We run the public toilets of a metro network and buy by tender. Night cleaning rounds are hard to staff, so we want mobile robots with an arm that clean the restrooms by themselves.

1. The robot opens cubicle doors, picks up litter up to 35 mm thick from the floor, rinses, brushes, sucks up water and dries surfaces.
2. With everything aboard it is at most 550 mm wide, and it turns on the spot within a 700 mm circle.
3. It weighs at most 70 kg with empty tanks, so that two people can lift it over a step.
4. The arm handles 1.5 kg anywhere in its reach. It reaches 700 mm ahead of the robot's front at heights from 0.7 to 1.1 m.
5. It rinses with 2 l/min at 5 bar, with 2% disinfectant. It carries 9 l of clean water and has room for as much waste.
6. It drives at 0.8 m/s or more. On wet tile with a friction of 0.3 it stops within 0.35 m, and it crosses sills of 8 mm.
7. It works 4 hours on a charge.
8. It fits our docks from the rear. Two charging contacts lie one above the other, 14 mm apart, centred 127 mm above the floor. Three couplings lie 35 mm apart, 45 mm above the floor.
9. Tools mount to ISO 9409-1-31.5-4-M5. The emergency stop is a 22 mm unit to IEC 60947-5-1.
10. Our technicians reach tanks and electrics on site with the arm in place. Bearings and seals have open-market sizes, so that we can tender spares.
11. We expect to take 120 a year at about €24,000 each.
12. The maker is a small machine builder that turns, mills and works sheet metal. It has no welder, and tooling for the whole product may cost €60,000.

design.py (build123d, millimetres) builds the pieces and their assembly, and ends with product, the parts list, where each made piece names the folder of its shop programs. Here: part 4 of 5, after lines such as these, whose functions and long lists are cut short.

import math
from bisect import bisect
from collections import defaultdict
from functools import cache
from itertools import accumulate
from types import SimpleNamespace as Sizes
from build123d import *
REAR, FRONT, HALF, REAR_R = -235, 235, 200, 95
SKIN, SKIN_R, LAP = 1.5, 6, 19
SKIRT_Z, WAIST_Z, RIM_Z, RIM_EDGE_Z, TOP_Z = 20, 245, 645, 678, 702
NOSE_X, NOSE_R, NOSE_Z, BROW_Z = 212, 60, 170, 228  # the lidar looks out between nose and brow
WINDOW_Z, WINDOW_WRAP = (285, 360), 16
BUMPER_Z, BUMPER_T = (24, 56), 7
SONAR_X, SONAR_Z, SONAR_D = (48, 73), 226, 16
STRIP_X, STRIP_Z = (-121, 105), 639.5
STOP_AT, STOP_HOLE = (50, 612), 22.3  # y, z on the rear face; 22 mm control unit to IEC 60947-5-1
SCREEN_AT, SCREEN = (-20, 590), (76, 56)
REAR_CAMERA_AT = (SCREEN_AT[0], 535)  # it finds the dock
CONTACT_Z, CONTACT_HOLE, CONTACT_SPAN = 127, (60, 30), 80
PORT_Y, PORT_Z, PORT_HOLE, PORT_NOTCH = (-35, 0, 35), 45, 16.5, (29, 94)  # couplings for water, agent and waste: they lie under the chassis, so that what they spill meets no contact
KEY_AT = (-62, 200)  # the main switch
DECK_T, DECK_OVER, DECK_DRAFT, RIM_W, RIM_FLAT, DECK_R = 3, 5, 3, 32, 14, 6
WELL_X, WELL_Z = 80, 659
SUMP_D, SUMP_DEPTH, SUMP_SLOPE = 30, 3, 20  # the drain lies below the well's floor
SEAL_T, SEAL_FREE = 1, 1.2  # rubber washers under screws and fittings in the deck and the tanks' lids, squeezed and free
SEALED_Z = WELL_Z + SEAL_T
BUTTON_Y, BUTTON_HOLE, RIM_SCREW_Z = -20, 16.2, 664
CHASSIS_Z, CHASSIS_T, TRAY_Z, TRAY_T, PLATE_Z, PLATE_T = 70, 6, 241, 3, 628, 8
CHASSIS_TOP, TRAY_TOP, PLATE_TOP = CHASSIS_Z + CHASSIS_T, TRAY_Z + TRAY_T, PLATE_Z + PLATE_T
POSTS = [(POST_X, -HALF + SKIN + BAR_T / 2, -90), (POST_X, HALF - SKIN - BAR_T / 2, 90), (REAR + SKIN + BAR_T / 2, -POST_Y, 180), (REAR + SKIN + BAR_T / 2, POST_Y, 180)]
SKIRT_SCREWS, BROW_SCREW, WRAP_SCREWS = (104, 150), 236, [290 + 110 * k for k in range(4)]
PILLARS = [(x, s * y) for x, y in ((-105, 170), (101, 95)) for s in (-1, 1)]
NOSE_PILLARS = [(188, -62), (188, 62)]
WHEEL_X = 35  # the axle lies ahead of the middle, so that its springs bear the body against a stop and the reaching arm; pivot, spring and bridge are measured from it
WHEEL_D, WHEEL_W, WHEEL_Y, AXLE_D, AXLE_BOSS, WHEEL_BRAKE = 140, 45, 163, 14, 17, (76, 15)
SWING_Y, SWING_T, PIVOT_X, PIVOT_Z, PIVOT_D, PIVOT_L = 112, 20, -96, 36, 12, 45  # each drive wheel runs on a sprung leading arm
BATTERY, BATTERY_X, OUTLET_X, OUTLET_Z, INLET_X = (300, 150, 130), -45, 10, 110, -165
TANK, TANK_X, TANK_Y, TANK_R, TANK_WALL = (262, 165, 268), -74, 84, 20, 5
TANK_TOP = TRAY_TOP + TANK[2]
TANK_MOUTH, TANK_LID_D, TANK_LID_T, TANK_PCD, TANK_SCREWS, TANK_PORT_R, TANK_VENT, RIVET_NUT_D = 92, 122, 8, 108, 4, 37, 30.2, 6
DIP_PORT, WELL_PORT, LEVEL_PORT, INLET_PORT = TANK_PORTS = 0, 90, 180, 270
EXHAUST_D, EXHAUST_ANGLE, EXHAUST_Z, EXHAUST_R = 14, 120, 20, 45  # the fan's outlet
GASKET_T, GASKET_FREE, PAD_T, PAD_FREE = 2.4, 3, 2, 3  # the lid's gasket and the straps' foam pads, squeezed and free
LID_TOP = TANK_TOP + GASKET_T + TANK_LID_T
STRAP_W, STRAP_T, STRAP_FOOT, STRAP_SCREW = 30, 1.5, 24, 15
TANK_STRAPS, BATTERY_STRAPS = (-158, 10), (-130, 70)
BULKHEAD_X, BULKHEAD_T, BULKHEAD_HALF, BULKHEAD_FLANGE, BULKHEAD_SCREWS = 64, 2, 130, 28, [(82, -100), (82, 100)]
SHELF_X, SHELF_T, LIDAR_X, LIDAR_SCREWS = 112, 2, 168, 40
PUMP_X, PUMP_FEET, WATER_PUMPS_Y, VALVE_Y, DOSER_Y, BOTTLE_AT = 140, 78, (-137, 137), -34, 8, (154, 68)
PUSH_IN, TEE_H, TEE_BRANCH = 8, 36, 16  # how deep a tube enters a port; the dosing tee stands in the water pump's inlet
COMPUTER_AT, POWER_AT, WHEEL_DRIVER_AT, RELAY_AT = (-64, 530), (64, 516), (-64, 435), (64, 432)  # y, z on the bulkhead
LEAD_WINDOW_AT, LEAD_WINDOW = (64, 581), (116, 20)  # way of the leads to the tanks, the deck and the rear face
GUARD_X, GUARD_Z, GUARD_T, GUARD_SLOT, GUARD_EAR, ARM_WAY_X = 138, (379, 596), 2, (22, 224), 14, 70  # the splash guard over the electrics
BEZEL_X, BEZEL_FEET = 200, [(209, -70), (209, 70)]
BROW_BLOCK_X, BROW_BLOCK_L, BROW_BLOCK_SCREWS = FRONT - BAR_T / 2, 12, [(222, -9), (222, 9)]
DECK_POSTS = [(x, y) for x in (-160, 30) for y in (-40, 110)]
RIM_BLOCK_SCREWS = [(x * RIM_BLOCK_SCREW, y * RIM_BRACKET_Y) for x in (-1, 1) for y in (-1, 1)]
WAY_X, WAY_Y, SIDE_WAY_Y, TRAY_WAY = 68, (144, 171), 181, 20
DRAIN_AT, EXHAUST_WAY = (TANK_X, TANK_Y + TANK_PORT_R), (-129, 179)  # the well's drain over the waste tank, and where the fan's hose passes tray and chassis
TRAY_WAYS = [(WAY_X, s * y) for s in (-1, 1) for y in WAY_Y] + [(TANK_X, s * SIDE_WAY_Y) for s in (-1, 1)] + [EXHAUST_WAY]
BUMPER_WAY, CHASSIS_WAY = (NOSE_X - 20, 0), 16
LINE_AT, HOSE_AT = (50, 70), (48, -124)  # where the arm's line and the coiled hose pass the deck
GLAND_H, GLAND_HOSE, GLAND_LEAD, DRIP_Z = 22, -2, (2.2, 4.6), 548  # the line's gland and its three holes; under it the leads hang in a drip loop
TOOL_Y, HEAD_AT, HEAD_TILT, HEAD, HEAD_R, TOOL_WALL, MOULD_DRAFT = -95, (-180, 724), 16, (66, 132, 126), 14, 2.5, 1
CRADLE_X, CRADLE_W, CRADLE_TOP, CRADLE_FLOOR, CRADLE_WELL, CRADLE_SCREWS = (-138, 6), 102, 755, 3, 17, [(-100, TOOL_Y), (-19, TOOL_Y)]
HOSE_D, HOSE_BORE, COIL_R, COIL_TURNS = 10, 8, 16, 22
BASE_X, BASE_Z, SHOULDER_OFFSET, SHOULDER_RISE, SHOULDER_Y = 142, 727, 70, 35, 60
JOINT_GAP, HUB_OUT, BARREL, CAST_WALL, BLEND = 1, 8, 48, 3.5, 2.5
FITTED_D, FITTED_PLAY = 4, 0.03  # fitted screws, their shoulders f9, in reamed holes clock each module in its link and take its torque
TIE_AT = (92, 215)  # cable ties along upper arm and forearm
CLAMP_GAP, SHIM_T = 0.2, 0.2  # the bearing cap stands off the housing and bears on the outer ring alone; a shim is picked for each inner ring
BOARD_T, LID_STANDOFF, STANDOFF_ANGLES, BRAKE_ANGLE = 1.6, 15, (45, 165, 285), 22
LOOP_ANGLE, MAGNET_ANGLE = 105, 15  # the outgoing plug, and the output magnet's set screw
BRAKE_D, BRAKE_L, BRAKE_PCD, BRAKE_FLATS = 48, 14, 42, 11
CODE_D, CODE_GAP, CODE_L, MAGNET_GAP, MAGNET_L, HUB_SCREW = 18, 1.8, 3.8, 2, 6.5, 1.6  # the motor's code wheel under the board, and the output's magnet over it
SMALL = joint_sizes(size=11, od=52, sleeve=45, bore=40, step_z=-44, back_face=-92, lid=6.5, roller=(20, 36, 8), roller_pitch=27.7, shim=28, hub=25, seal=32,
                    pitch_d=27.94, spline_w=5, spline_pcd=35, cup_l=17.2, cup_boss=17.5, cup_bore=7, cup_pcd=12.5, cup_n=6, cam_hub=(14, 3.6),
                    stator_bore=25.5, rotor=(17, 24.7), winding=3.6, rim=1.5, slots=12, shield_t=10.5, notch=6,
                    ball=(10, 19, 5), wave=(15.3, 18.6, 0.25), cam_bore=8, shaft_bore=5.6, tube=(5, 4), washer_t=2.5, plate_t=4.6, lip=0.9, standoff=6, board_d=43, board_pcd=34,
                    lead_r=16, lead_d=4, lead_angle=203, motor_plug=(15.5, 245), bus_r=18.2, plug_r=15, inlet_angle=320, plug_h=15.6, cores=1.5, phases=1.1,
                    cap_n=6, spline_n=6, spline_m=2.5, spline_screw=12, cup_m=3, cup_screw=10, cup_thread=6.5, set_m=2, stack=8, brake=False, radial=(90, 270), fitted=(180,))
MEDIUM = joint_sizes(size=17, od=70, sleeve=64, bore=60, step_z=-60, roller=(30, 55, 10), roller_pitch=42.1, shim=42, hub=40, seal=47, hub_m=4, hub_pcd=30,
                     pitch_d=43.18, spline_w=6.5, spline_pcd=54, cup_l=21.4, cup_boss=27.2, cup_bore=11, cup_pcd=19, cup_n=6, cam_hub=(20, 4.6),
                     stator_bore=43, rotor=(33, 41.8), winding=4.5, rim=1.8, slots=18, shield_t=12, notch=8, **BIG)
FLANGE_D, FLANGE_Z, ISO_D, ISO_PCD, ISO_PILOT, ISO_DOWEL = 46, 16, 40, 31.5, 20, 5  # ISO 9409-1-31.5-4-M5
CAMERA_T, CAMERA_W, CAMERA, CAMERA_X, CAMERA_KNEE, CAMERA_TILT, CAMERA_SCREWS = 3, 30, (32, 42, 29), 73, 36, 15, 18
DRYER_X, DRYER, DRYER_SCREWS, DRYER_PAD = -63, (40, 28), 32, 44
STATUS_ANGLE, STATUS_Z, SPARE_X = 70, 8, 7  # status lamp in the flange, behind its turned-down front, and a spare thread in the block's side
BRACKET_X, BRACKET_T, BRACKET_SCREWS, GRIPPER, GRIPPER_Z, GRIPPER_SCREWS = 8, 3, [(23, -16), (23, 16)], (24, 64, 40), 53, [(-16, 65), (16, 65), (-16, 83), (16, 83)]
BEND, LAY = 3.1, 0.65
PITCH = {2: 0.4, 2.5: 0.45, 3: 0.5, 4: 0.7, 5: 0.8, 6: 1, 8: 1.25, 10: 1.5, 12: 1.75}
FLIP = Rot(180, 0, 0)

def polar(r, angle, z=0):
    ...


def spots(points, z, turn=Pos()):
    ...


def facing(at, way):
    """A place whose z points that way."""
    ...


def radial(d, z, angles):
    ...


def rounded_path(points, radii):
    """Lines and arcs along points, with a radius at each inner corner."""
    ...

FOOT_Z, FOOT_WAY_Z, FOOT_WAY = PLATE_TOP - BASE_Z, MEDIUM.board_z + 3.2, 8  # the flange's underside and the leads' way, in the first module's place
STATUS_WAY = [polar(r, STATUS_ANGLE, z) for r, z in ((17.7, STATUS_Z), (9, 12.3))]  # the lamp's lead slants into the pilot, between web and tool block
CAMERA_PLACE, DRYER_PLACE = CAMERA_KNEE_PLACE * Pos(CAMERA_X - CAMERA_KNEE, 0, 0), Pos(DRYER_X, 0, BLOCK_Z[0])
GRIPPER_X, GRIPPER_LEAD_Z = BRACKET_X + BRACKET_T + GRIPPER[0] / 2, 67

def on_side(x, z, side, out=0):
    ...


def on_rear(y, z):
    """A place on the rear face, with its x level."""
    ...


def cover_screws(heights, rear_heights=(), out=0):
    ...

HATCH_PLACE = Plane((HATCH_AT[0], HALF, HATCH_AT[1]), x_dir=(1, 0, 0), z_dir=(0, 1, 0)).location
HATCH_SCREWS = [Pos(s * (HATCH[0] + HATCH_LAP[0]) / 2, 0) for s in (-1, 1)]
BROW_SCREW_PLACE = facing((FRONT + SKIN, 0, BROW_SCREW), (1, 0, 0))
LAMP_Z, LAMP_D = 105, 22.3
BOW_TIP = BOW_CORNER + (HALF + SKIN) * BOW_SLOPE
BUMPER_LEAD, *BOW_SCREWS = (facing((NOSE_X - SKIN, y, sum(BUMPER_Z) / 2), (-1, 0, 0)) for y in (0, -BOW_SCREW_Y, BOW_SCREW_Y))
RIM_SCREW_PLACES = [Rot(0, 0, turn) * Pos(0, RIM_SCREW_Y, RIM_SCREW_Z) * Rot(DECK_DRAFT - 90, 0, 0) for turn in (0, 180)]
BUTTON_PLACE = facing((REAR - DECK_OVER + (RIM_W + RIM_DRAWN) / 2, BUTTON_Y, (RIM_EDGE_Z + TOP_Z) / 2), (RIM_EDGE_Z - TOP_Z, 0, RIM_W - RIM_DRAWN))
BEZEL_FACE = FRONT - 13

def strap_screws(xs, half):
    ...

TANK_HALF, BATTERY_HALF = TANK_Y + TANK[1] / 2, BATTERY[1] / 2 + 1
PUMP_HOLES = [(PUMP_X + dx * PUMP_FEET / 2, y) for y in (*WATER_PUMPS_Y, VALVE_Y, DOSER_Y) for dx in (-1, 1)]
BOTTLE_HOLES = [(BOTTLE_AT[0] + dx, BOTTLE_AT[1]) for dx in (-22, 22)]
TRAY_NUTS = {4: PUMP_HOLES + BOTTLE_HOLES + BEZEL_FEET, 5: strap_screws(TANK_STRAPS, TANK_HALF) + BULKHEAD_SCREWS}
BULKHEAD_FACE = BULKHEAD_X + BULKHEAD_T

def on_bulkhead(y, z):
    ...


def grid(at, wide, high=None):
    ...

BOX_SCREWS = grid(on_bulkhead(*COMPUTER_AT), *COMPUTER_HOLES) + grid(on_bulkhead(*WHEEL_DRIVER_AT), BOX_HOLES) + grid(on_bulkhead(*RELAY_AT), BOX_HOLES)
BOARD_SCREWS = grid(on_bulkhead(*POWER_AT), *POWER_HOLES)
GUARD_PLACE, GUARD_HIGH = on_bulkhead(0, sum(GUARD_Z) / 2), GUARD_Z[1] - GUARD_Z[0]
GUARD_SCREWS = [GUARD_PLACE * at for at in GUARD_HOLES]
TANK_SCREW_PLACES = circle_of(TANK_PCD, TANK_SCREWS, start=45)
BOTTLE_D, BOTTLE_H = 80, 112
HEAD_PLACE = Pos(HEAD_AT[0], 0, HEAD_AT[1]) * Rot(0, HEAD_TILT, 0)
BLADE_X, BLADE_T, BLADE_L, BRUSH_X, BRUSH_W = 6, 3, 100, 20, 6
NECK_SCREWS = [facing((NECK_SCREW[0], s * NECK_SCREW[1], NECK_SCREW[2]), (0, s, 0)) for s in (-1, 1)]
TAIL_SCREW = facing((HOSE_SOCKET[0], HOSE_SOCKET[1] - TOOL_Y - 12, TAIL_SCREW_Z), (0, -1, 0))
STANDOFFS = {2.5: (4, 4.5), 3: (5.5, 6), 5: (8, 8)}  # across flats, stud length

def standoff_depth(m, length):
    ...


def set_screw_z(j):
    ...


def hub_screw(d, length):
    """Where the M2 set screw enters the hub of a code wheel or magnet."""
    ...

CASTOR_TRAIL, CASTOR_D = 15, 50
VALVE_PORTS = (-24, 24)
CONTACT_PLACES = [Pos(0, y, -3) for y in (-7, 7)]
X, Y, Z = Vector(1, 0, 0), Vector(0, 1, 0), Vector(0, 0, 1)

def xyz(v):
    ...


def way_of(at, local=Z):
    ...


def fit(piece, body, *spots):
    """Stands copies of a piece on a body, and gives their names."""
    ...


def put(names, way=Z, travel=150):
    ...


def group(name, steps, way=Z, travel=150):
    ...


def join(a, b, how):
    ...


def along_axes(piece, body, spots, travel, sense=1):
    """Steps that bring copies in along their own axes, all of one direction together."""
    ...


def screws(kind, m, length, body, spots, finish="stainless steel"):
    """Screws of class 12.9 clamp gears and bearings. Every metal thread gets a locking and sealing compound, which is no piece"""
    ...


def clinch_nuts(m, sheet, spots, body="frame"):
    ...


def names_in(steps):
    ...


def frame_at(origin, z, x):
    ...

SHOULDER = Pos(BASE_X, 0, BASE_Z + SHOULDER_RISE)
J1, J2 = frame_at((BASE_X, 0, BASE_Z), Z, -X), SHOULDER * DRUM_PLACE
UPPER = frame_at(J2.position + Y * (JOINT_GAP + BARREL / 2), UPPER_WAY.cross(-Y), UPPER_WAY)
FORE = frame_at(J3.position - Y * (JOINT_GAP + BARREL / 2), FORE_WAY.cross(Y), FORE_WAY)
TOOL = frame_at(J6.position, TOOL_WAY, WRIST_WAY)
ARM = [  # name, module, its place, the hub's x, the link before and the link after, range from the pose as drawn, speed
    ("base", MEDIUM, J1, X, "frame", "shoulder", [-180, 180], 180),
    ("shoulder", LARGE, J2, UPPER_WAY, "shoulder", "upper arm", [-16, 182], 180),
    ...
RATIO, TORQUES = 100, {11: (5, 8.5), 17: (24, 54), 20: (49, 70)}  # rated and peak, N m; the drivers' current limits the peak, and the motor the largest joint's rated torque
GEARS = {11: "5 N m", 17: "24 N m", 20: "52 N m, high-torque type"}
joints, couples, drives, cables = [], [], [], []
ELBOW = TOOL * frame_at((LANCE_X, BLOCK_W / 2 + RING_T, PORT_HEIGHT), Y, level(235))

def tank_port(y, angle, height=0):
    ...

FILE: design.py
def tank_steps(y, clean):
    at = Pos(TANK_X, y, LID_TOP)
    ports, cover = [Pos(tank_port(y, a, -SEAL_T)) for a in TANK_PORTS], fit("Tank lid", "frame", at * Pos(0, 0, -TANK_LID_T))
    fittings = ("Dip fitting", "Blanking plug", "Level probe", "Inlet fitting") if clean else ("Dip fitting", "Drain valve", "Level probe", "Waste inlet")
    parts = [put(cover), *seals(12, ports), *(put(fit(piece, "frame", port * Pos(0, 0, SEAL_T)), Z, 300) for piece, port in zip(fittings, ports)),
             put(fit("Panel nut M12", "frame", *[port * Pos(0, 0, -TANK_LID_T) * FLIP for port in ports]), -Z, 300)]
    if clean:
        parts.append(put(breather := fit("Breather", "frame", at), Z, 30))
        join(breather, cover, "snap")
    else:
        parts[1:1] = [*seals(30, [at]), put(fit("Suction fan", "frame", at * Pos(0, 0, SEAL_T)), Z, 40), put(fit("Float cage", "frame", at * Pos(0, 0, -TANK_LID_T)), -Z, 60)]
    name, tank = "clean" if clean else "waste", fit("Tank", "frame", Pos(TANK_X, y, TRAY_TOP))
    nuts = fit("Rivet nut", "frame", *[Pos(TANK_X, y, TANK_TOP) * p for p in TANK_SCREW_PLACES])
    join(nuts, tank, "crimp")
    return group(f"{name} tank", [put(tank), put(nuts, Z, 20), put(fit("Tank gasket", "frame", Pos(TANK_X, y, TANK_TOP + (GASKET_T - GASKET_FREE) / 2)), Z, 20), *group(f"{name} lid", parts, Z, 300),
                                  put(fit("Thumb screw M4x20", "frame", *[at * p for p in TANK_SCREW_PLACES]), Z, 25)], Z, 420)


def strap_steps(piece, xs, floor, height, half, inset):
    """Two straps, each with a foam pad near either corner."""
    steps = []
    for x in xs:
        band, pads = fit(piece, "frame", Pos(x, 0, floor)), fit("Strap pad", "frame", *[Pos(x, s * (half - inset), floor + height + PAD_T - PAD_FREE) for s in (-1, 1)])
        join(pads, band, "glue")
        steps += group(band[0].lower(), [put(band), put(pads, -Z, 10)], Z, height + 80)
    return steps + screws("ISO7380", 5, 8, "frame", spots(strap_screws(xs, half), floor + STRAP_T))


TEE_AT = Vector(PUMP_X + 19, WATER_PUMPS_Y[0] - 12, TRAY_TOP + 60)


def frame_steps():
    f, black, tray, bulkhead = "frame", "blackened stainless steel", fit("Tray", "frame"), fit("Bulkhead", "frame")
    lidar, grommets, bushes = Pos(LIDAR_X, 0, NOSE_Z), fit("Grommet", f, *spots(TRAY_WAYS, TRAY_TOP)), fit("Lead bush chassis", f, *spots([BUMPER_WAY, EXHAUST_WAY], CHASSIS_TOP))
    join(grommets, tray, "snap")
    join(bushes, ["Chassis-1"], "glue")
    steps = [put(bushes, Z, 15), put(fit("Battery", f, Pos(BATTERY_X, 0, CHASSIS_TOP)), Z, 200), *strap_steps("Battery strap", BATTERY_STRAPS, CHASSIS_TOP, BATTERY[2], BATTERY_HALF, 22),
             put(fit("Tray pillar", f, *spots(PILLARS, CHASSIS_TOP)) + fit("Nose pillar", f, *spots(NOSE_PILLARS, CHASSIS_TOP)), Z, 200),
             *screws("ISO4762", 8, 20, f, spots(PILLARS + NOSE_PILLARS, CHASSIS_Z, FLIP)),
             *group("lidar", [put(fit("Lidar shelf", f)), put(fit("Lidar", f, lidar), Z, 80), *screws("ISO7380", 3, 6, f, grid(lidar * Pos(0, 0, -SHELF_T) * FLIP, LIDAR_SCREWS, LIDAR_SCREWS))]),
             *screws("ISO7380", 8, 16, f, spots(NOSE_PILLARS, NOSE_Z), black),
             *group("tray", [put(tray), *(step for m, holes in TRAY_NUTS.items() for step in clinch_nuts(m, tray, spots(holes, TRAY_Z, FLIP))), put(grommets, Z, 20),
                             put(fit("Brow block", f, Pos(BROW_BLOCK_X, 0, TRAY_Z - BROW_BLOCK_L)), -Z, 20), *screws("ISO7380", 4, 10, f, spots(BROW_BLOCK_SCREWS, TRAY_TOP))]),
             *screws("ISO7380", 8, 16, f, spots(PILLARS, TRAY_TOP), black),
             *tank_steps(-TANK_Y, True), *tank_steps(TANK_Y, False), *strap_steps("Tank strap", TANK_STRAPS, TRAY_TOP, TANK[2], TANK_HALF, TANK_R + STRAP_W / 2)]
    electrics = [put(fit("Computer", f, on_bulkhead(*COMPUTER_AT)) + fit("Wheel driver", f, on_bulkhead(*WHEEL_DRIVER_AT)) + fit("Power unit", f, on_bulkhead(*RELAY_AT)), X, 80),
                 *screws("ISO4762", 3, 8, f, [p * Pos(0, 0, 3) for p in BOX_SCREWS]), put(fit("Standoff M3x10", f, *BOARD_SCREWS), X, 40),
                 put(fit("Power board", f, on_bulkhead(*POWER_AT) * Pos(0, 0, 10)), X, 60), *screws("ISO4762", 3, 8, f, [p * Pos(0, 0, 10 + BOARD_T) for p in BOARD_SCREWS]),
                 put(fit("Splash guard", f, GUARD_PLACE), X, 80), *screws("ISO7380", 4, 8, f, [p * Pos(0, 0, GUARD_T) for p in GUARD_SCREWS])]
    behind = lambda holes: [p * Pos(0, 0, -BULKHEAD_T) * FLIP for p in holes]
    nuts = clinch_nuts(3, bulkhead, behind(BOX_SCREWS + BOARD_SCREWS)) + clinch_nuts(4, bulkhead, behind(GUARD_SCREWS)) + clinch_nuts(5, bulkhead, spots(BULKHEAD_SCREWS, PLATE_Z - BULKHEAD_T, FLIP))
    on_tray, camera = lambda y: Pos(PUMP_X, y, TRAY_TOP), frame_at((BEZEL_FACE, 0, sum(WINDOW_Z) / 2), X, Y)
    steps += [put(fit("Water pump", f, *map(on_tray, WATER_PUMPS_Y)) + fit("Valve block", f, on_tray(VALVE_Y)) + fit("Dosing pump", f, on_tray(DOSER_Y))),
              *screws("ISO7380", 4, 10, f, spots(PUMP_HOLES, TRAY_TOP + 4)), put(tee := fit("Dosing tee", f, Pos(TEE_AT)), Z, 20),
              put(cup := fit("Bottle cup", f, Pos(*BOTTLE_AT, TRAY_TOP))), *screws("ISO7380", 4, 8, f, spots(BOTTLE_HOLES, TRAY_TOP + 3)),
              put(bottle := fit("Agent bottle", f, Pos(*BOTTLE_AT, TRAY_TOP + 8))),
              *group("front camera", [put(fit("Camera bezel", f)), put(fit("Depth camera", f, camera), X, 30), *screws("ISO7380", 3, 8, f, grid(camera * Pos(0, 0, -3) * FLIP, 45))]),
              *screws("ISO7380", 4, 10, f, spots(BEZEL_FEET, TRAY_TOP + 5)),
              *group("bulkhead", [put(bulkhead), *nuts], Z, 400), *screws("ISO7380", 5, 8, f, spots(BULKHEAD_SCREWS, TRAY_TOP + BULKHEAD_T)), *electrics,
              put(fit("Post", f, *[Pos(x, y, CHASSIS_TOP) * Rot(0, 0, turn) for x, y, turn in POSTS]), Z, 600), *screws("ISO4762", 8, 20, f, spots(POSTS, CHASSIS_Z, FLIP)),
              put(fit("Arm plate", f)), *screws("ISO7380", 8, 20, f, spots(POSTS, PLATE_TOP), black), *screws("ISO4762", 5, 12, f, spots(BULKHEAD_SCREWS, PLATE_TOP)),
              put(fit("Standoff M5x20", f, *spots(DECK_POSTS + CRADLE_SCREWS, PLATE_TOP)), Z, 40), put(fit("Rim block", f, Pos(), Rot(0, 0, 180)), Z, 50),
              *screws("ISO7380", 4, 12, f, spots(RIM_BLOCK_SCREWS, PLATE_TOP + 6))]
    join(bottle, cup, "rests")
    join(tee, ["Water pump-1"], "press")  # pushed in by hand, its stem is held by the port's collet and O-ring
    return steps


def through_panel(piece, nut, at, wall, seal=0):
    """A part goes in from outside, and its nut from behind; under the rim the nut comes up from below."""
    path = [-way_of(at) * 17, -Z * 60] if at is BUTTON_PLACE else [-way_of(at) * 40]
    return [put(fit(piece, "frame", at * Pos(0, 0, seal)), way_of(at), 50), {"put": fit(nut, "frame", at * Pos(0, 0, -wall) * FLIP), "path": [xyz(move) for move in path]}]


def seals(m, spots):
    return along_axes(f"Sealing washer M{m}", "frame", [at * Pos(0, 0, (SEAL_T - SEAL_FREE) / 2) for at in spots], 15)


def deck_steps():
    f, deck = "frame", fit("Deck", "frame")
    grommet, gland = fit("Base seal", f, Pos(BASE_X, 0, TOP_Z)), Pos(*LINE_AT, WELL_Z)
    join(grommet, deck, "snap")
    passing = [("Deck fitting", Pos(*HOSE_AT, WELL_Z)), ("Well drain", Pos(*DRAIN_AT, WELL_Z - SUMP_DEPTH)), ("Start button", BUTTON_PLACE)]
    return [*group("deck", [put(deck), put(grommet, Z, 20), *seals(25, [gland]), *through_panel("Line gland", "Panel nut M25", gland, DECK_T, SEAL_T),
                            *seals(16, [at for _, at in passing]), *(step for piece, at in passing for step in through_panel(piece, "Panel nut M16", at, DECK_T, SEAL_T))]),
            *seals(5, spots(DECK_POSTS + CRADLE_SCREWS, WELL_Z)), *seals(4, RIM_SCREW_PLACES),
            *screws("ISO7380", 5, 12, f, spots(DECK_POSTS, SEALED_Z), "blackened stainless steel"), *screws("TAPPING", 4.2, 16, f, [at * Pos(0, 0, SEAL_T) for at in RIM_SCREW_PLACES]),
            put(fit("Cradle", f, Pos(0, TOOL_Y, SEALED_Z))), *screws("ISO4762", 5, 16, f, spots(CRADLE_SCREWS, SEALED_Z + CRADLE_FLOOR))]


def cover_steps():
    """The covers go on last, and come off with deck and arm in place."""
    f, black, contact = "frame", "blackened stainless steel", on_rear(0, CONTACT_Z)
    skirt, wrap, nose = fit("Skirt", f), fit("Wrap", f), fit("Nose", f)
    sonars = along_axes("Sonar", f, [on_side(x, SONAR_Z, s) for x in SONAR_X for s in (-1, 1)], 20)
    strips = along_axes("Light strip", f, [frame_at((sum(STRIP_X) / 2, s * HALF, STRIP_Z), Y * s, X) for s in (-1, 1)], 20)
    screen, bumper, carrier = fit("Screen", f, on_rear(*SCREEN_AT)), fit("Bumper", f), fit("Bumper carrier", f)
    block, plates = fit("Contact block", f, contact), fit("Contact plate", f, *[contact * at for at in CONTACT_PLACES])
    for a, b, how in ((plates, block, "press"), (names_in(sonars), skirt, "glue"), (names_in(strips) + screen, wrap, "glue"), (bumper, nose, "glue"), (bumper, carrier, "glue")):
        join(a, b, how)
    passing = [*zip(("Dock coupling", "Agent coupling", "Dock coupling"), (on_rear(y, PORT_Z) for y in PORT_Y)), ("Key switch", on_rear(*KEY_AT))]
    stop = fit("Stop button", f, on_rear(*STOP_AT)) + fit("Stop button head", f, on_rear(*STOP_AT))
    return [*group("skirt", [put(skirt), *sonars, put(block + plates, X, 30), *screws("ISO7380", 4, 8, f, grid(contact, CONTACT_SPAN), black),
                             *(step for piece, at in passing for step in through_panel(piece, "Panel nut M16", at, SKIN))], -X, 400),
            *screws("ISO7380", 4, 8, f, cover_screws((), (SKIRT_SCREWS[0], BROW_SCREW)), black),
            *group("nose", [put(nose), put(carrier, X, 30), *screws("TAPPING", 4.2, 16, f, BOW_SCREWS), put(bumper, X, 130),
                            *through_panel("Floor lamp", "Panel nut M22", facing((NOSE_X, 0, LAMP_Z), X), SKIN)], X), put(fit("Brow", f), X),
            *screws("ISO7380", 4, 10, f, cover_screws((*SKIRT_SCREWS, BROW_SCREW), out=SKIN), black), *screws("ISO7380", 4, 8, f, [BROW_SCREW_PLACE], black),
            *group("wrap", [put(wrap), *clinch_nuts(4, wrap, [HATCH_PLACE * at * Pos(0, 0, -SKIN) * FLIP for at in HATCH_SCREWS]), *strips,
                            put(screen, -X, 30), put(stop, -X, 50), put(fit("Panel nut M22", f, on_rear(*STOP_AT) * Pos(0, 0, -SKIN) * FLIP), X, 50),
                            *through_panel("Rear camera", "Panel nut M22", on_rear(*REAR_CAMERA_AT), SKIN)], -X, 400),
            put(fit("Hatch", f, HATCH_PLACE), Y, 30), put(fit("Thumb screw M4x8", f, *[HATCH_PLACE * at * Pos(0, 0, SKIN) for at in HATCH_SCREWS]), Y, 20),
            *screws("ISO7380", 4, 8, f, cover_screws((), WRAP_SCREWS[::2])), put(fit("Front panel", f), X),
            *screws("ISO7380", 4, 10, f, cover_screws(WRAP_SCREWS[:-1], out=SKIN)), *screws("ISO7380", 4, 8, f, cover_screws(WRAP_SCREWS[-1:], out=SKIN))]


def stowed_tool_steps():
    """The tool rests in its cradle and is listed with the frame; in use the gripper carries it and the hose stretches"""
    f, head = "frame", Pos(0, TOOL_Y, 0) * HEAD_PLACE
    neck, cup, sole, hose = fit("Tool neck", f, Pos(0, TOOL_Y, 0)), fit("Suction head", f, head), fit("Sole", f, head), fit("Coiled hose", f)
    blades = fit("Squeegee blade", f, *[head * frame_at((s * BLADE_X - BLADE_T / 2, 0, 0), X, Y) for s in (-1, 1)])
    brushes = fit("Brush strip", f, *[head * Pos(s * BRUSH_X, 0) for s in (-1, 1)])
    for a, b, how in ((blades + brushes, sole, "glue"), (sole + neck, cup, "glue"), (neck, ["Cradle-1"], "rests"), (hose, neck, "glue")):
        join(a, b, how)
    join(hose, ["Deck fitting-1"], "press")  # pushed in by hand, the hose is held by the union's collet and O-ring
    return [*group("suction tool", [put(cup), put(sole, -way_of(head), 110), put(neck, way_of(head, X), 20), put(blades + brushes, -way_of(head), 20),
                                    *screws("TAPPING", 2.9, 9.5, f, [Pos(0, TOOL_Y, 0) * at for at in NECK_SCREWS]), *screws("TAPPING", 4.2, 16, f, [Pos(0, TOOL_Y, 0) * TAIL_SCREW])]),
            {"put": hose, "in_place": "threaded"}]  # the soft hose is bent into place and plugged in at both ends

# ======== Cables and hoses
# Each lead ends in a keyed plug, which goes on after it is threaded; the plugs are not drawn
def run(body, d, *points, at=Pos()):
    """Points and directions along straight runs, joined by bends of over three diameters."""
    edges = rounded_path(points, [BEND * d] * len(points))
    ends = [(edges[0] @ 0, edges[0] % 0)] + [(e @ 1, e % 1) for e in edges if e.length > 0.5]
    return [[body, xyz((at * Pos(p)).position), xyz(way_of(at, w))] for p, w in ends]


def sweep_of(body, at, *points):
    """Points of a free curve, each heading from the one before to the one after."""
    p = [(at * Pos(q)).position for q in points]
    return [[body, xyz(b), xyz((c - a).normalized())] for a, b, c in zip(p, p[1:], p[2:])]


def cable(d, *through, finish="black rubber"):
    cables.append({"d": d, "finish": finish, "through": [point for leg in through for point in leg]})


def lead(d, *points, body="frame", at=Pos(), finish="black rubber"):
    cable(d, run(body, d, *points, at=at), finish=finish)


def cores(d, *legs):
    """Three single cores side by side, along legs (body, place, points)."""
    points = [(at * Pos(p)).position for _, at, way in legs for p in way]
    ways = [(b - a).normalized() for a, b in zip(points, points[1:])]
    for turn, colour in ((0, "red"), (120, "black"), (240, "yellow")):
        path = [(frame_at(points[0], ways[0], ways[1] - ways[0] * ways[1].dot(ways[0])) * Pos(polar(LAY * d, turn))).position]
        for corner, u, v in zip(points[1:], ways, ways[1:] + ways[-1:]):
            path.append(path[-1] + u * ((corner - path[-1]).dot(u + v) / u.dot(u + v)))
        cable(d, *[run(body, d, *[path.pop(0) for _ in way]) for body, _, way in legs], finish=f"{colour} plastic")


def over_plug(j, d, plug_at, way_at):
    """Up from the back of a driver board's mated plug, and over to a notch or the tube."""
    turn = j.top_z - j.plug_h - (BEND + LAY) * d
    return [polar(*plug_at, j.top_z), polar(*plug_at, turn), polar(*way_at, turn)]


def arm_cables():
    for k, (name, j, at, _, link, moved, *_) in enumerate(ARM):
        cores(j.phases, (link, at, [*over_plug(j, j.phases, j.motor_plug, (j.lead_r, j.lead_angle)), polar(j.lead_r, j.lead_angle, j.plate_z + 1)]))
        if j.brake:
            lead(1.5, polar(BRAKE_D / 2 - 3, BRAKE_ANGLE, j.back_z - BRAKE_L), polar(BRAKE_D / 2 - 3, BRAKE_ANGLE, j.board_z), body=link, at=at, finish="red silicone")
        after, there = ARM[k + 1][1:3] if name != "wrist roll" else (SMALL, TOOL)
        d, way_z = after.cores, after.board_z + (3.2 if after is SMALL else 8)
        inlet = [there * Pos(p) for p in [(after.bus_r, 0, way_z), *over_plug(after, d, (after.plug_r, after.inlet_angle), (after.bus_r, 0))[::-1]]]
        if name == "base":
            rest = [SHOULDER * Pos(0, 0, -6), *inlet]
        elif name == "shoulder":
            rest = [UPPER, there * Pos(150, 0, after.step_z - BARREL / 2), there * Pos(70, 0, way_z), *inlet]
        elif name == "elbow":
            rest = [FORE, *inlet]
        elif name == "wrist roll":
            rest = [TOOL * Pos(x, 0, GRIPPER_LEAD_Z) for x in (0, BRACKET_X + BRACKET_T + 0.5)]
        else:
            rest = inlet
        cores(d, (link, at, [*over_plug(j, d, (j.plug_r, LOOP_ANGLE), (0, 0)), (0, 0, j.tube_z + 6)]), (moved, Pos(), [at.position, *(p.position for p in rest)]))
    j = MEDIUM
    inlet = [(J1 * Pos(p)).position for p in [*over_plug(j, j.cores, (j.plug_r, j.inlet_angle), (j.bus_r, 0)), (j.bus_r, 0, FOOT_WAY_Z)]]
    cores(j.cores, ("frame", Pos(), [*inlet, (97, 0, BASE_Z + FOOT_WAY_Z), (97, 0, 614), (ARM_WAY_X, 0, 614), (ARM_WAY_X, 0, 480), (80, 0, 445), (80, RELAY_AT[0] - 46, 445)]))
    upper = [(40, 0, -36), (TIE_AT[0] - 8, 0, -35.7), (TIE_AT[0] + 8, 0, -35.7), (160, 0, -47), (245, 0, -36), (325, 12, -41), (378, 32, -31), (392, 50, 8)]
    fore = [(-5, 32, 48), (45, 14, 50), (115, 0, 57), (TIE_AT[1] - 10, 0, 33.9), (TIE_AT[1] + 8, 0, 33.9), (260, -25, 22), (292, -32, -14), (308, -10, -60)]
    loop = [(46, 0, 1269), (91, 18, 1273), (130, 22, 1299), (143, 26, 1360), (130, 34, 1420), (94, 40, 1442), (63, 41, 1405), (62, 41, 1345), (82, 41, 1307), (116, 41, 1291)]
    top = SEALED_Z + GLAND_H
    slack = [(*LINE_AT, top), (16, 58, 716), (-45, 35, 680), (-115, 45, 668), (-138, 85, 668), (-100, 118, 669), (-10, 125, 680), (55, 112, 712)]  # pays out as the base turns
    rising = [(110, 92, 724), (145, 85, 733), (150, 85, 760), (125, 85, 783)]
    outside = lambda shift, lift=0: [point for body, at, way in (("frame", Pos(lift, 0), slack + rising[:1]), ("shoulder", Pos(lift, 0), slack[-1:] + rising), ("upper arm", UPPER, upper), ("forearm", FORE, fore))
                                     for point in sweep_of(body, Pos(0, shift, 0) * at * Pos(0, 0, lift), *way)]
    valve, gland, past = (PUMP_X + VALVE_PORTS[1], VALVE_Y - 9), (LINE_AT[0], LINE_AT[1] + GLAND_HOSE), BULKHEAD_HALF + 12
    cable(8, run("frame", 8, (*valve, TRAY_TOP + 36), (*valve, 460), (valve[0] + 12, past, 608), (0, past, 608), (0, gland[1], 608), (*gland, 608), (*gland, top)),
          outside(-1.6), sweep_of("tool head", Pos(), *loop), run("tool head", 8, (24, 0, 11), (10, 0, 11), at=ELBOW))
    (dx, dy), z, fan = GLAND_LEAD, WINDOW_LOW, POWER_AT[0] + LOW_PLUGS[1][0]
    for s, source, end, side, free, start in (  # the drying fan's lead from the power board, and the camera's USB lead
            (-1, [*plug(LOW_PLUGS[1], 118), (118, fan, z), (118, 103, z)], DRYER_PLACE, DRYER[0] / 2, [], (0, -8)),
            (1, [(106, COMPUTER_AT[0] + 50, z), (106, 98, z)], CAMERA_PLACE, CAMERA[1] / 2, [*loop[:3], (145, 24, 1319)], (-30, 0))):
        x, y, far = LINE_AT[0] + s * dx, LINE_AT[1] + dy, source[-1][1]
        cable(3, run("frame", 3, *source, (x, far, z), (x, far, DRIP_Z), (x, y, DRIP_Z), (x, y, top)), outside(4.2, s * 1.6),
              sweep_of("tool head", Pos(0, 6, 0), *free), run("tool head", 3, (start[0], side + 14, start[1]), (0, side + 14, 10), (0, side, 10), at=TOOL * end))
    lead(1, polar(FLANGE_D / 2 - 4, STATUS_ANGLE, STATUS_Z), *STATUS_WAY, polar(2, STATUS_ANGLE, STATUS_WAY[1].Z), body="tool head", at=TOOL)


PLUG_X = BULKHEAD_FACE + 10 + BOARD_T
LOW_PLUGS, HIGH_PLUGS = [(-40 + 13 * k, -40) for k in range(7)], [(-42 + 10.5 * k, 41) for k in range(9)]  # on the power board
LOGIC_PLUG = (44, 12)


def plug(spot, out):
    """Leaves a socket of the power board, straight out to x."""
    y, z = POWER_AT[0] + spot[0], POWER_AT[1] + spot[1]
    return (PLUG_X, y, z), (out, y, z)


SLOT_X, SLOT_Z, WINDOW_LOW, WINDOW_HIGH = BULKHEAD_FACE + GUARD_SLOT[0] - 5, GUARD_Z[0] - GUARD_EAR - 8, LEAD_WINDOW_AT[1] - 4, LEAD_WINDOW_AT[1] + 5


def through_slot(x, y):
    """Down inside the splash guard at x, back along its floor, and out through the duct."""
    return (x, y, GUARD_Z[0] + 12), (SLOT_X, y, GUARD_Z[0] + 12), (SLOT_X, y, SLOT_Z)


def through_window(spot, out, back, z=WINDOW_LOW):
    """From a socket of the power board out to x, and back through the bulkhead's window."""
    y = POWER_AT[0] + spot[0]
    return *plug(spot, out), (out, y, z), (back, y, z)


def body_cables():
    unit, driver, computer, outlet = RELAY_AT[1] - 30, WHEEL_DRIVER_AT[1] - 38, COMPUTER_AT[1] - 52, CHASSIS_TOP + OUTLET_Z  # their undersides, and the battery's outlet
    side, face, socket = COMPUTER_AT[0] + 50, BULKHEAD_FACE + 38, BATTERY[1] / 2 - 6
    lead(8, (OUTLET_X, socket, outlet), (OUTLET_X, WAY_Y[1], outlet), (WAY_X, WAY_Y[1], outlet), (WAY_X, WAY_Y[1], 345), (74, 90, 345), (74, 90, unit), finish="red rubber")
    # The leads and hoses of the skirt's parts lie in loops, so that they are plugged with the skirt a hand's width out.
    lead(6, (REAR + 13.5, 12, CONTACT_Z), (-202.5, 12, CONTACT_Z), (-202.5, 160, CONTACT_Z), (INLET_X, 160, CONTACT_Z), (INLET_X, socket, CONTACT_Z), finish="red rubber")
    key = lambda dz: ((REAR + 24, KEY_AT[0], KEY_AT[1] + dz), (-201, KEY_AT[0], KEY_AT[1] + dz))
    lead(3, *key(-3), (-201, -160, KEY_AT[1] - 3), (INLET_X, -170, CONTACT_Z), (INLET_X, -socket, CONTACT_Z))  # the key's first pole switches the battery on
    lead(3, *key(3), (-201, -105, KEY_AT[1] + 3), (-150, -105, 170), (30, -105, 170), (WAY_X - 4.5, -WAY_Y[1], 180), (WAY_X - 4.5, -WAY_Y[1], 265), (WAY_X - 4.5, -157, 280),
         (84, -157, 305), (84, 45, 305), (74, 45, 350), (74, 45, unit))  # its second pole lifts the wheels' brakes
    lead(3, (110, -100, computer), (110, -100, 455), (BULKHEAD_FACE + 30, -100, 455))
    lead(6, (84, 18, 425), (84, -18, 425), finish="red rubber")
    lead(5, (84, 18, 412), (84, -18, 412), finish="yellow rubber")  # quick stop, forward inhibit and the brakes' release feed
    lead(5, *plug(LOW_PLUGS[6], 122), (122, POWER_AT[0] + LOW_PLUGS[6][0], 440), (face, POWER_AT[0] + LOW_PLUGS[6][0], 440), finish="red rubber")
    lead(3, *plug(LOGIC_PLUG, 98), (98, POWER_AT[0] + LOGIC_PLUG[0], RELAY_AT[1] + 30), finish="red rubber")  # the board's logic and the lamps, ahead of the contactor
    lead(4, (100, 18, 455), (100, -24, 455), (100, -24, computer))
    for s, swing in ((-1, "right swing"), (1, "left swing")):
        start, y = [(74, -100, driver), (74, -100, 345)] if s < 0 else [(74, -30, driver), (74, -30, 325), (74, 120, 325)], s * (SWING_Y + SWING_T / 2 + 10)
        cable(5, run("frame", 5, *start, (WAY_X, s * WAY_Y[0], 290), (WAY_X, s * WAY_Y[0], 212), (WHEEL_X, y, 190), (WHEEL_X, y, 165)), run(swing, 5, (WHEEL_X, y, 120), (WHEEL_X, y, (WHEEL_D + WHEEL_BRAKE[0]) / 2)))
    lead(4, (REAR + 34, *STOP_AT), (-20, *STOP_AT), (35, 56, WINDOW_HIGH), (130, 56, WINDOW_HIGH), (130, 56, 440), (face, 56, 440), finish="yellow rubber")
    lead(4, (74, 30, unit), (74, 30, 335), (74, -120, 335), (WAY_X + 4.5, -WAY_Y[0], 300), (WAY_X + 4.5, -WAY_Y[0], 200), (125, -118, 130), (150, 0, 92), (*BUMPER_WAY, 92),
         (*BUMPER_WAY, sum(BUMPER_Z) / 2), (BOW_TIP - 2.5, 0, sum(BUMPER_Z) / 2))  # the bumper's two cores, in one sheath
    lead(4, (REAR + 12, *SCREEN_AT), (-190, *SCREEN_AT), (0, 12, WINDOW_LOW), (94, 12, WINDOW_LOW), (94, side, WINDOW_LOW))
    lead(3, (REAR + 24, *REAR_CAMERA_AT), (-150, *REAR_CAMERA_AT), (20, 17, WINDOW_LOW), (100, 17, WINDOW_LOW), (100, side, WINDOW_LOW))
    lead(4, (109, -84, computer), *through_slot(109, -84), (WAY_X, 3 - WAY_Y[1], 330), (WAY_X, 3 - WAY_Y[1], 170), (130, -110, 150), (LIDAR_X, 0, 150), (LIDAR_X, 0, NOSE_Z))
    lead(4, (109, -60, computer), *through_slot(109, -60), (195, 0, SLOT_Z), (195, 0, sum(WINDOW_Z) / 2), (BEZEL_FACE, 0, sum(WINDOW_Z) / 2))
    lead(3, *plug(HIGH_PLUGS[0], 106), (106, side, POWER_AT[1] + HIGH_PLUGS[0][1]))
    down = lambda spot, x: (*plug(spot, x), *through_slot(x, POWER_AT[0] + spot[0]))
    for spot, (y, top) in zip([LOW_PLUGS[0], *LOW_PLUGS[2:]], ((WATER_PUMPS_Y[0], 46), (VALVE_Y + 8, 56), (DOSER_Y, 28), (WATER_PUMPS_Y[1], 46))):
        lead(3, *down(spot, 114), (122, y, TRAY_TOP + top + 25), (122, y, TRAY_TOP + top))
    fan = LID_TOP + SEAL_T + 56
    lead(3, *through_window(LOW_PLUGS[5], 112, 30, WINDOW_HIGH), (TANK_X, TANK_Y, 602), (TANK_X, TANK_Y, fan))
    for dx, colour in ((-1, "red"), (1, "black")):  # the drain valve lies across the fan's terminals
        lead(1.6, (dx, 10, fan), (dx, 10, fan + 12), (dx, 28, fan + 12), (dx, 28, fan - 4), at=Pos(TANK_X, TANK_Y), finish=f"{colour} plastic")
    for spot, y in ((HIGH_PLUGS[1], TANK_Y), (HIGH_PLUGS[2], -TANK_Y)):
        lead(3, *through_window(spot, 100, 30), tank_port(y, LEVEL_PORT, 66), tank_port(y, LEVEL_PORT, 16))
    button = lambda dy: ((-209, BUTTON_Y + dy, 616), (-207, BUTTON_Y + dy, 665), (BUTTON_PLACE * Pos(0, 0, SEAL_T - 18)).position + Y * dy)
    lead(2.5, *through_window(HIGH_PLUGS[3], 100, 30), (-90, 15, 582), *button(3))
    lead(2.5, (face, 44, 440), (130, 44, 440), (130, 44, LEAD_WINDOW_AT[1]), (30, 44, LEAD_WINDOW_AT[1]), (-90, 8, 588), *button(-3), finish="yellow rubber")  # resets the safety relay
    for spot, s in ((HIGH_PLUGS[4], -1), (HIGH_PLUGS[5], 1)):
        lead(3, *through_window(spot, 100, 54, WINDOW_HIGH), (54, s * 160, WINDOW_HIGH), (STRIP_X[1] - 8, s * 188, 600), (STRIP_X[1] - 8, s * 188, STRIP_Z), (STRIP_X[1] - 8, s * HALF, STRIP_Z))
    cap = TRAY_TOP + 8 + BOTTLE_H
    lead(2, *down(HIGH_PLUGS[6], 120), (130, 120, SLOT_Z), (BOTTLE_AT[0], 120, cap + 15), (BOTTLE_AT[0], BOTTLE_AT[1] + 9, cap + 15), (BOTTLE_AT[0], BOTTLE_AT[1] + 9, cap))
    below = lambda spot, dx: (*down(spot, 128), (WAY_X + dx, WAY_Y[0] + 2, 320), (WAY_X + dx, WAY_Y[0] + 2, 205))
    lead(2.5, *below(HIGH_PLUGS[7], 4), (125, 118, 130), (160, 0, LAMP_Z), (NOSE_X - 24, 0, LAMP_Z))
    lead(2.5, *below(HIGH_PLUGS[8], -4), (SONAR_X[1] - 12, 165, 205), (SONAR_X[1] - 12, 165, SONAR_Z), (SONAR_X[1] - 2, HALF - 12, SONAR_Z))
    lead(2, (SONAR_X[1], HALF - 12, SONAR_Z), (SONAR_X[1], 178, SONAR_Z), (SONAR_X[0], 178, SONAR_Z), (SONAR_X[0], HALF - 12, SONAR_Z))
    lead(2, (SONAR_X[0], HALF - 12, SONAR_Z - 4), (SONAR_X[0], 120, SONAR_Z - 4), (54, 90, 236), (54, -90, 236), (SONAR_X[0], -120, SONAR_Z - 4), (SONAR_X[0], 12 - HALF, SONAR_Z - 4))
    lead(2, (SONAR_X[1], 12 - HALF, SONAR_Z), (SONAR_X[1], -178, SONAR_Z), (SONAR_X[0], -178, SONAR_Z), (SONAR_X[0], 12 - HALF, SONAR_Z))


def body_hoses():
    (near, far), port, top, doser, cap, elbow = WATER_PUMPS_Y, TEE_AT.X, TEE_AT.Z - PUSH_IN, TRAY_TOP + 42 - PUSH_IN, TRAY_TOP + 8 + BOTTLE_H, REAR + 19
    hose, valve, branch = lambda d, *points: lead(d, *points, finish="blue plastic"), (PUMP_X + VALVE_PORTS[0], VALVE_Y - 9), TEE_AT + Z * TEE_H / 3
    from_dock = lambda s: ((elbow, PORT_Y[1 + s], PORT_Z + 8), (elbow, PORT_Y[1 + s], 235), (20, PORT_Y[1 + s], 226), (TANK_X, s * SIDE_WAY_Y, 200))
    for s, y, end in ((1, far, top), (-1, near, top + TEE_H)):
        hose(8, tank_port(s * TANK_Y, DIP_PORT, 6), tank_port(s * TANK_Y, DIP_PORT, 44), (40, s * 156, 567), (port, y + s * 12, 540), (port, y + s * 12, end))
    hose(8, (port, near + 12, top), (port, near + 12, 350), (*valve, 350), (*valve, TRAY_TOP + 36))
    hose(4, (*BOTTLE_AT, cap), (*BOTTLE_AT, 398), (port, DOSER_Y + 8, 398), (port, DOSER_Y + 8, doser))
    hose(4, (port, DOSER_Y - 8, doser), (port, DOSER_Y - 8, branch.Z), (port + 29, DOSER_Y - 8, branch.Z), branch + X * 29, branch + X * (TEE_BRANCH - PUSH_IN))
    hose(8, *from_dock(-1), (TANK_X, -SIDE_WAY_Y, tank_port(0, 0, 50).Z), tank_port(-TANK_Y, INLET_PORT, 50), tank_port(-TANK_Y, INLET_PORT, 6))
    hose(8, *from_dock(1), (TANK_X, SIDE_WAY_Y, 400), (60, SIDE_WAY_Y, 400), (port, far - 12, 340), (port, far - 12, top))
    hose(4, (elbow, PORT_Y[1], PORT_Z + 8), (elbow, PORT_Y[1], 222), (100, 40, 222), (WAY_X, -WAY_Y[1] - 2, 215), (WAY_X, -WAY_Y[1] - 2, 420), (146, -140, 420),
         (BOTTLE_AT[0] - 8, BOTTLE_AT[1], 420), (BOTTLE_AT[0] - 8, BOTTLE_AT[1], cap))
    hose(HOSE_D, (*HOSE_AT, SEALED_Z - 10), (*HOSE_AT, tank_port(0, 0, 77).Z), tank_port(TANK_Y, INLET_PORT, 77), tank_port(TANK_Y, INLET_PORT, 6))
    hose(8, (*DRAIN_AT, SEALED_Z - SUMP_DEPTH - 16), tank_port(TANK_Y, WELL_PORT, 44))
    spigot = Vector(TANK_X, TANK_Y, LID_TOP + SEAL_T) + polar(EXHAUST_R, EXHAUST_ANGLE, EXHAUST_Z)
    hose(EXHAUST_D, spigot, (*EXHAUST_WAY, spigot.Z), (*EXHAUST_WAY, CHASSIS_Z - 15))


# ======== The list of pieces
def made(folder, material, finish, **more):
    return {"folder": folder, "material": material, "finish": finish, **more}


def bought(name, material, finish, grams, *threads, **more):
    return {"bought": name, "material": material, "finish": finish, "grams": grams, **({"threads": list(threads)} if threads else {}), **more}


def thread(m, at, depth, male=False, pitch=None):
    """Runs from a place along its -z."""
    return {"male": male, "d": m, "pitch": pitch or PITCH[m], "from": xyz(at.position), "to": xyz((at * Pos(0, 0, -depth)).position)}


def standoff(m, length):
    return bought(f"hexagon standoff M{m} x {length}, male-female, brass", "brass", "nickel", round(0.006 * STANDOFFS[m][0] ** 2 * length, 1),
                  thread(m, Pos(), STANDOFFS[m][1], True), thread(m, Pos(0, 0, length), standoff_depth(m, length)))


def module_pieces(j, motor, roller_grams, gear_grams, motor_grams):
    n, metal = j.size, "aluminium" if j is SMALL else "#1b1b1d anodised aluminium"
    gear = f"strain wave reducer, cup component set {n} with wide bore, {RATIO} to 1, {GEARS[n]}"
    roller = "crossed roller bearing {} x {} x {}, split outer ring".format(*j.roller)
    motor = f"frameless torque motor {j.bore} x {j.stack}, bore {j.rotor[0]}, {motor} N m, 24 V winding"
    return {f"Joint housing {n}": made(f"joint_housing_{n}", ALLOY_7075, metal), f"Bearing cap {n}": made(f"bearing_cap_{n}", ALLOY_7075, metal),
            f"Hub {n}": made(f"hub_{n}", ALLOY_7075, "grey anodised aluminium"), f"Cup washer {n}": made(f"cup_washer_{n}", ALLOY_7075, "aluminium"),
            f"Front shield {n}": made(f"front_shield_{n}", ALLOY, "aluminium"), f"Rear shield {n}": made(f"rear_shield_{n}", ALLOY, "aluminium"),
            f"Rotor shaft {n}": made(f"rotor_shaft_{n}", ALLOY_7075, "aluminium"), f"Joint lid {n}": made(f"joint_lid_{n}", "PA12", BLACK_PLASTIC),
            f"Roller bearing {n} outer": bought(roller, "bearing steel", "ground steel", roller_grams[0]), f"Roller bearing {n} inner": bought(roller, "bearing steel", "ground steel", roller_grams[1]),
            f"Shim {n}": bought(f"shim ring {j.roller[0]} x {j.shim} x {SHIM_T}, steel, DIN 988, picked in steps of 0.025", "spring steel", "bright steel", round(0.006 * (j.shim ** 2 - j.roller[0] ** 2) * SHIM_T, 1)),
            f"Lip seal {n}": bought(f"lip seal G {j.hub} x {j.seal} x 4, FKM", "rubber FKM", "brown rubber", 3),
            f"Circular spline {n}": bought(gear, "cast iron", "grey steel", gear_grams[0]), f"Flexspline {n}": bought(gear, "alloy steel", "bright steel", gear_grams[1]),
            f"Wave generator {n}": bought(gear, "bearing steel", "bright steel", gear_grams[2], *[thread(j.set_m, at, (j.cam_hub[0] - j.cam_bore) / 2) for at in radial(j.cam_hub[0], set_screw_z(j), (0, 90))]),
            f"Stator {n}": bought(motor, "laminated silicon steel", "steel", motor_grams[0]), f"Windings {n}": bought(motor, "copper, potted", "copper", motor_grams[1]),
            f"Rotor {n}": bought(motor, "steel ring with neodymium magnets", "nickel", motor_grams[2])}


def shared_pieces(j, name):
    """Small parts of the three wrist joints, or of the three arm joints."""
    (bore, od, t), tube = j.wave, j.tube[0]
    return {f"Code wheel {name}": bought(f"reflective code wheel {CODE_D} with index, on a hub, bore {j.cam_bore}", "aluminium", "aluminium", 1.3, thread(2, hub_screw(j.cam_bore + 5, CODE_L), 2.5)),
            f"Output magnet {name}": bought(f"encoder ring magnet, magnetised across, in a hub {tube + 6} x {MAGNET_L}, bore {tube}", "brass and neodymium", "nickel", 4, thread(2, hub_screw(tube + 6, MAGNET_L), 3)),
            f"Wave washer {name}": bought(f"wave spring washer for a bearing, {od} x {bore} x {t}, 25 N", "spring steel", "bright steel", 0.2, flexible=True),
            f"Fitted screw {name}": bought(f"shoulder screw {FITTED_D} f9 x {j.fitted_l:g}, M3, stainless", "stainless steel A2", "blackened stainless steel", 1.7, thread(3, Pos(0, 0, -1.5), 5.5, True))}


ALLOY, ALLOY_7075, SHEET, CAST, STEEL, STAINLESS = "aluminium 6061-T6", "aluminium 7075-T6", "aluminium 5052-H32", "aluminium A356", "mild steel S235", "stainless steel 304"
BLACK, BLACK_PLASTIC, WRAP_GREY = "#141416 paint", "#141416 plastic", "#6f6d68 paint"
BRAKE = "spring-applied brake 0.8 N m, 24 V, bore 12 with two flats, 48 x 14, with flange"
HUB_MOTOR = "hub motor wheel 140 x 45, brushless, 24 V 120 W, 5 N m, with encoder and spring-applied brake 6 N m, sealed"
CASTOR = f"swivel castor, stem 50 x 18, M10 x 15, trail {CASTOR_TRAIL}, 40 kg"
GRIPPER_UNIT = "servo gripper, parallel jaws, self-locking worm gear motor with rack and pinion, 24 V 12 W, stroke 40, 50 N"
STOP = "emergency stop button 22 mm, mushroom head 30, twist release, 2 NC, with yellow wing guard"
CONTACTS = "dock charging contact block, 2 poles, 29 V 20 A, with blocking diode"
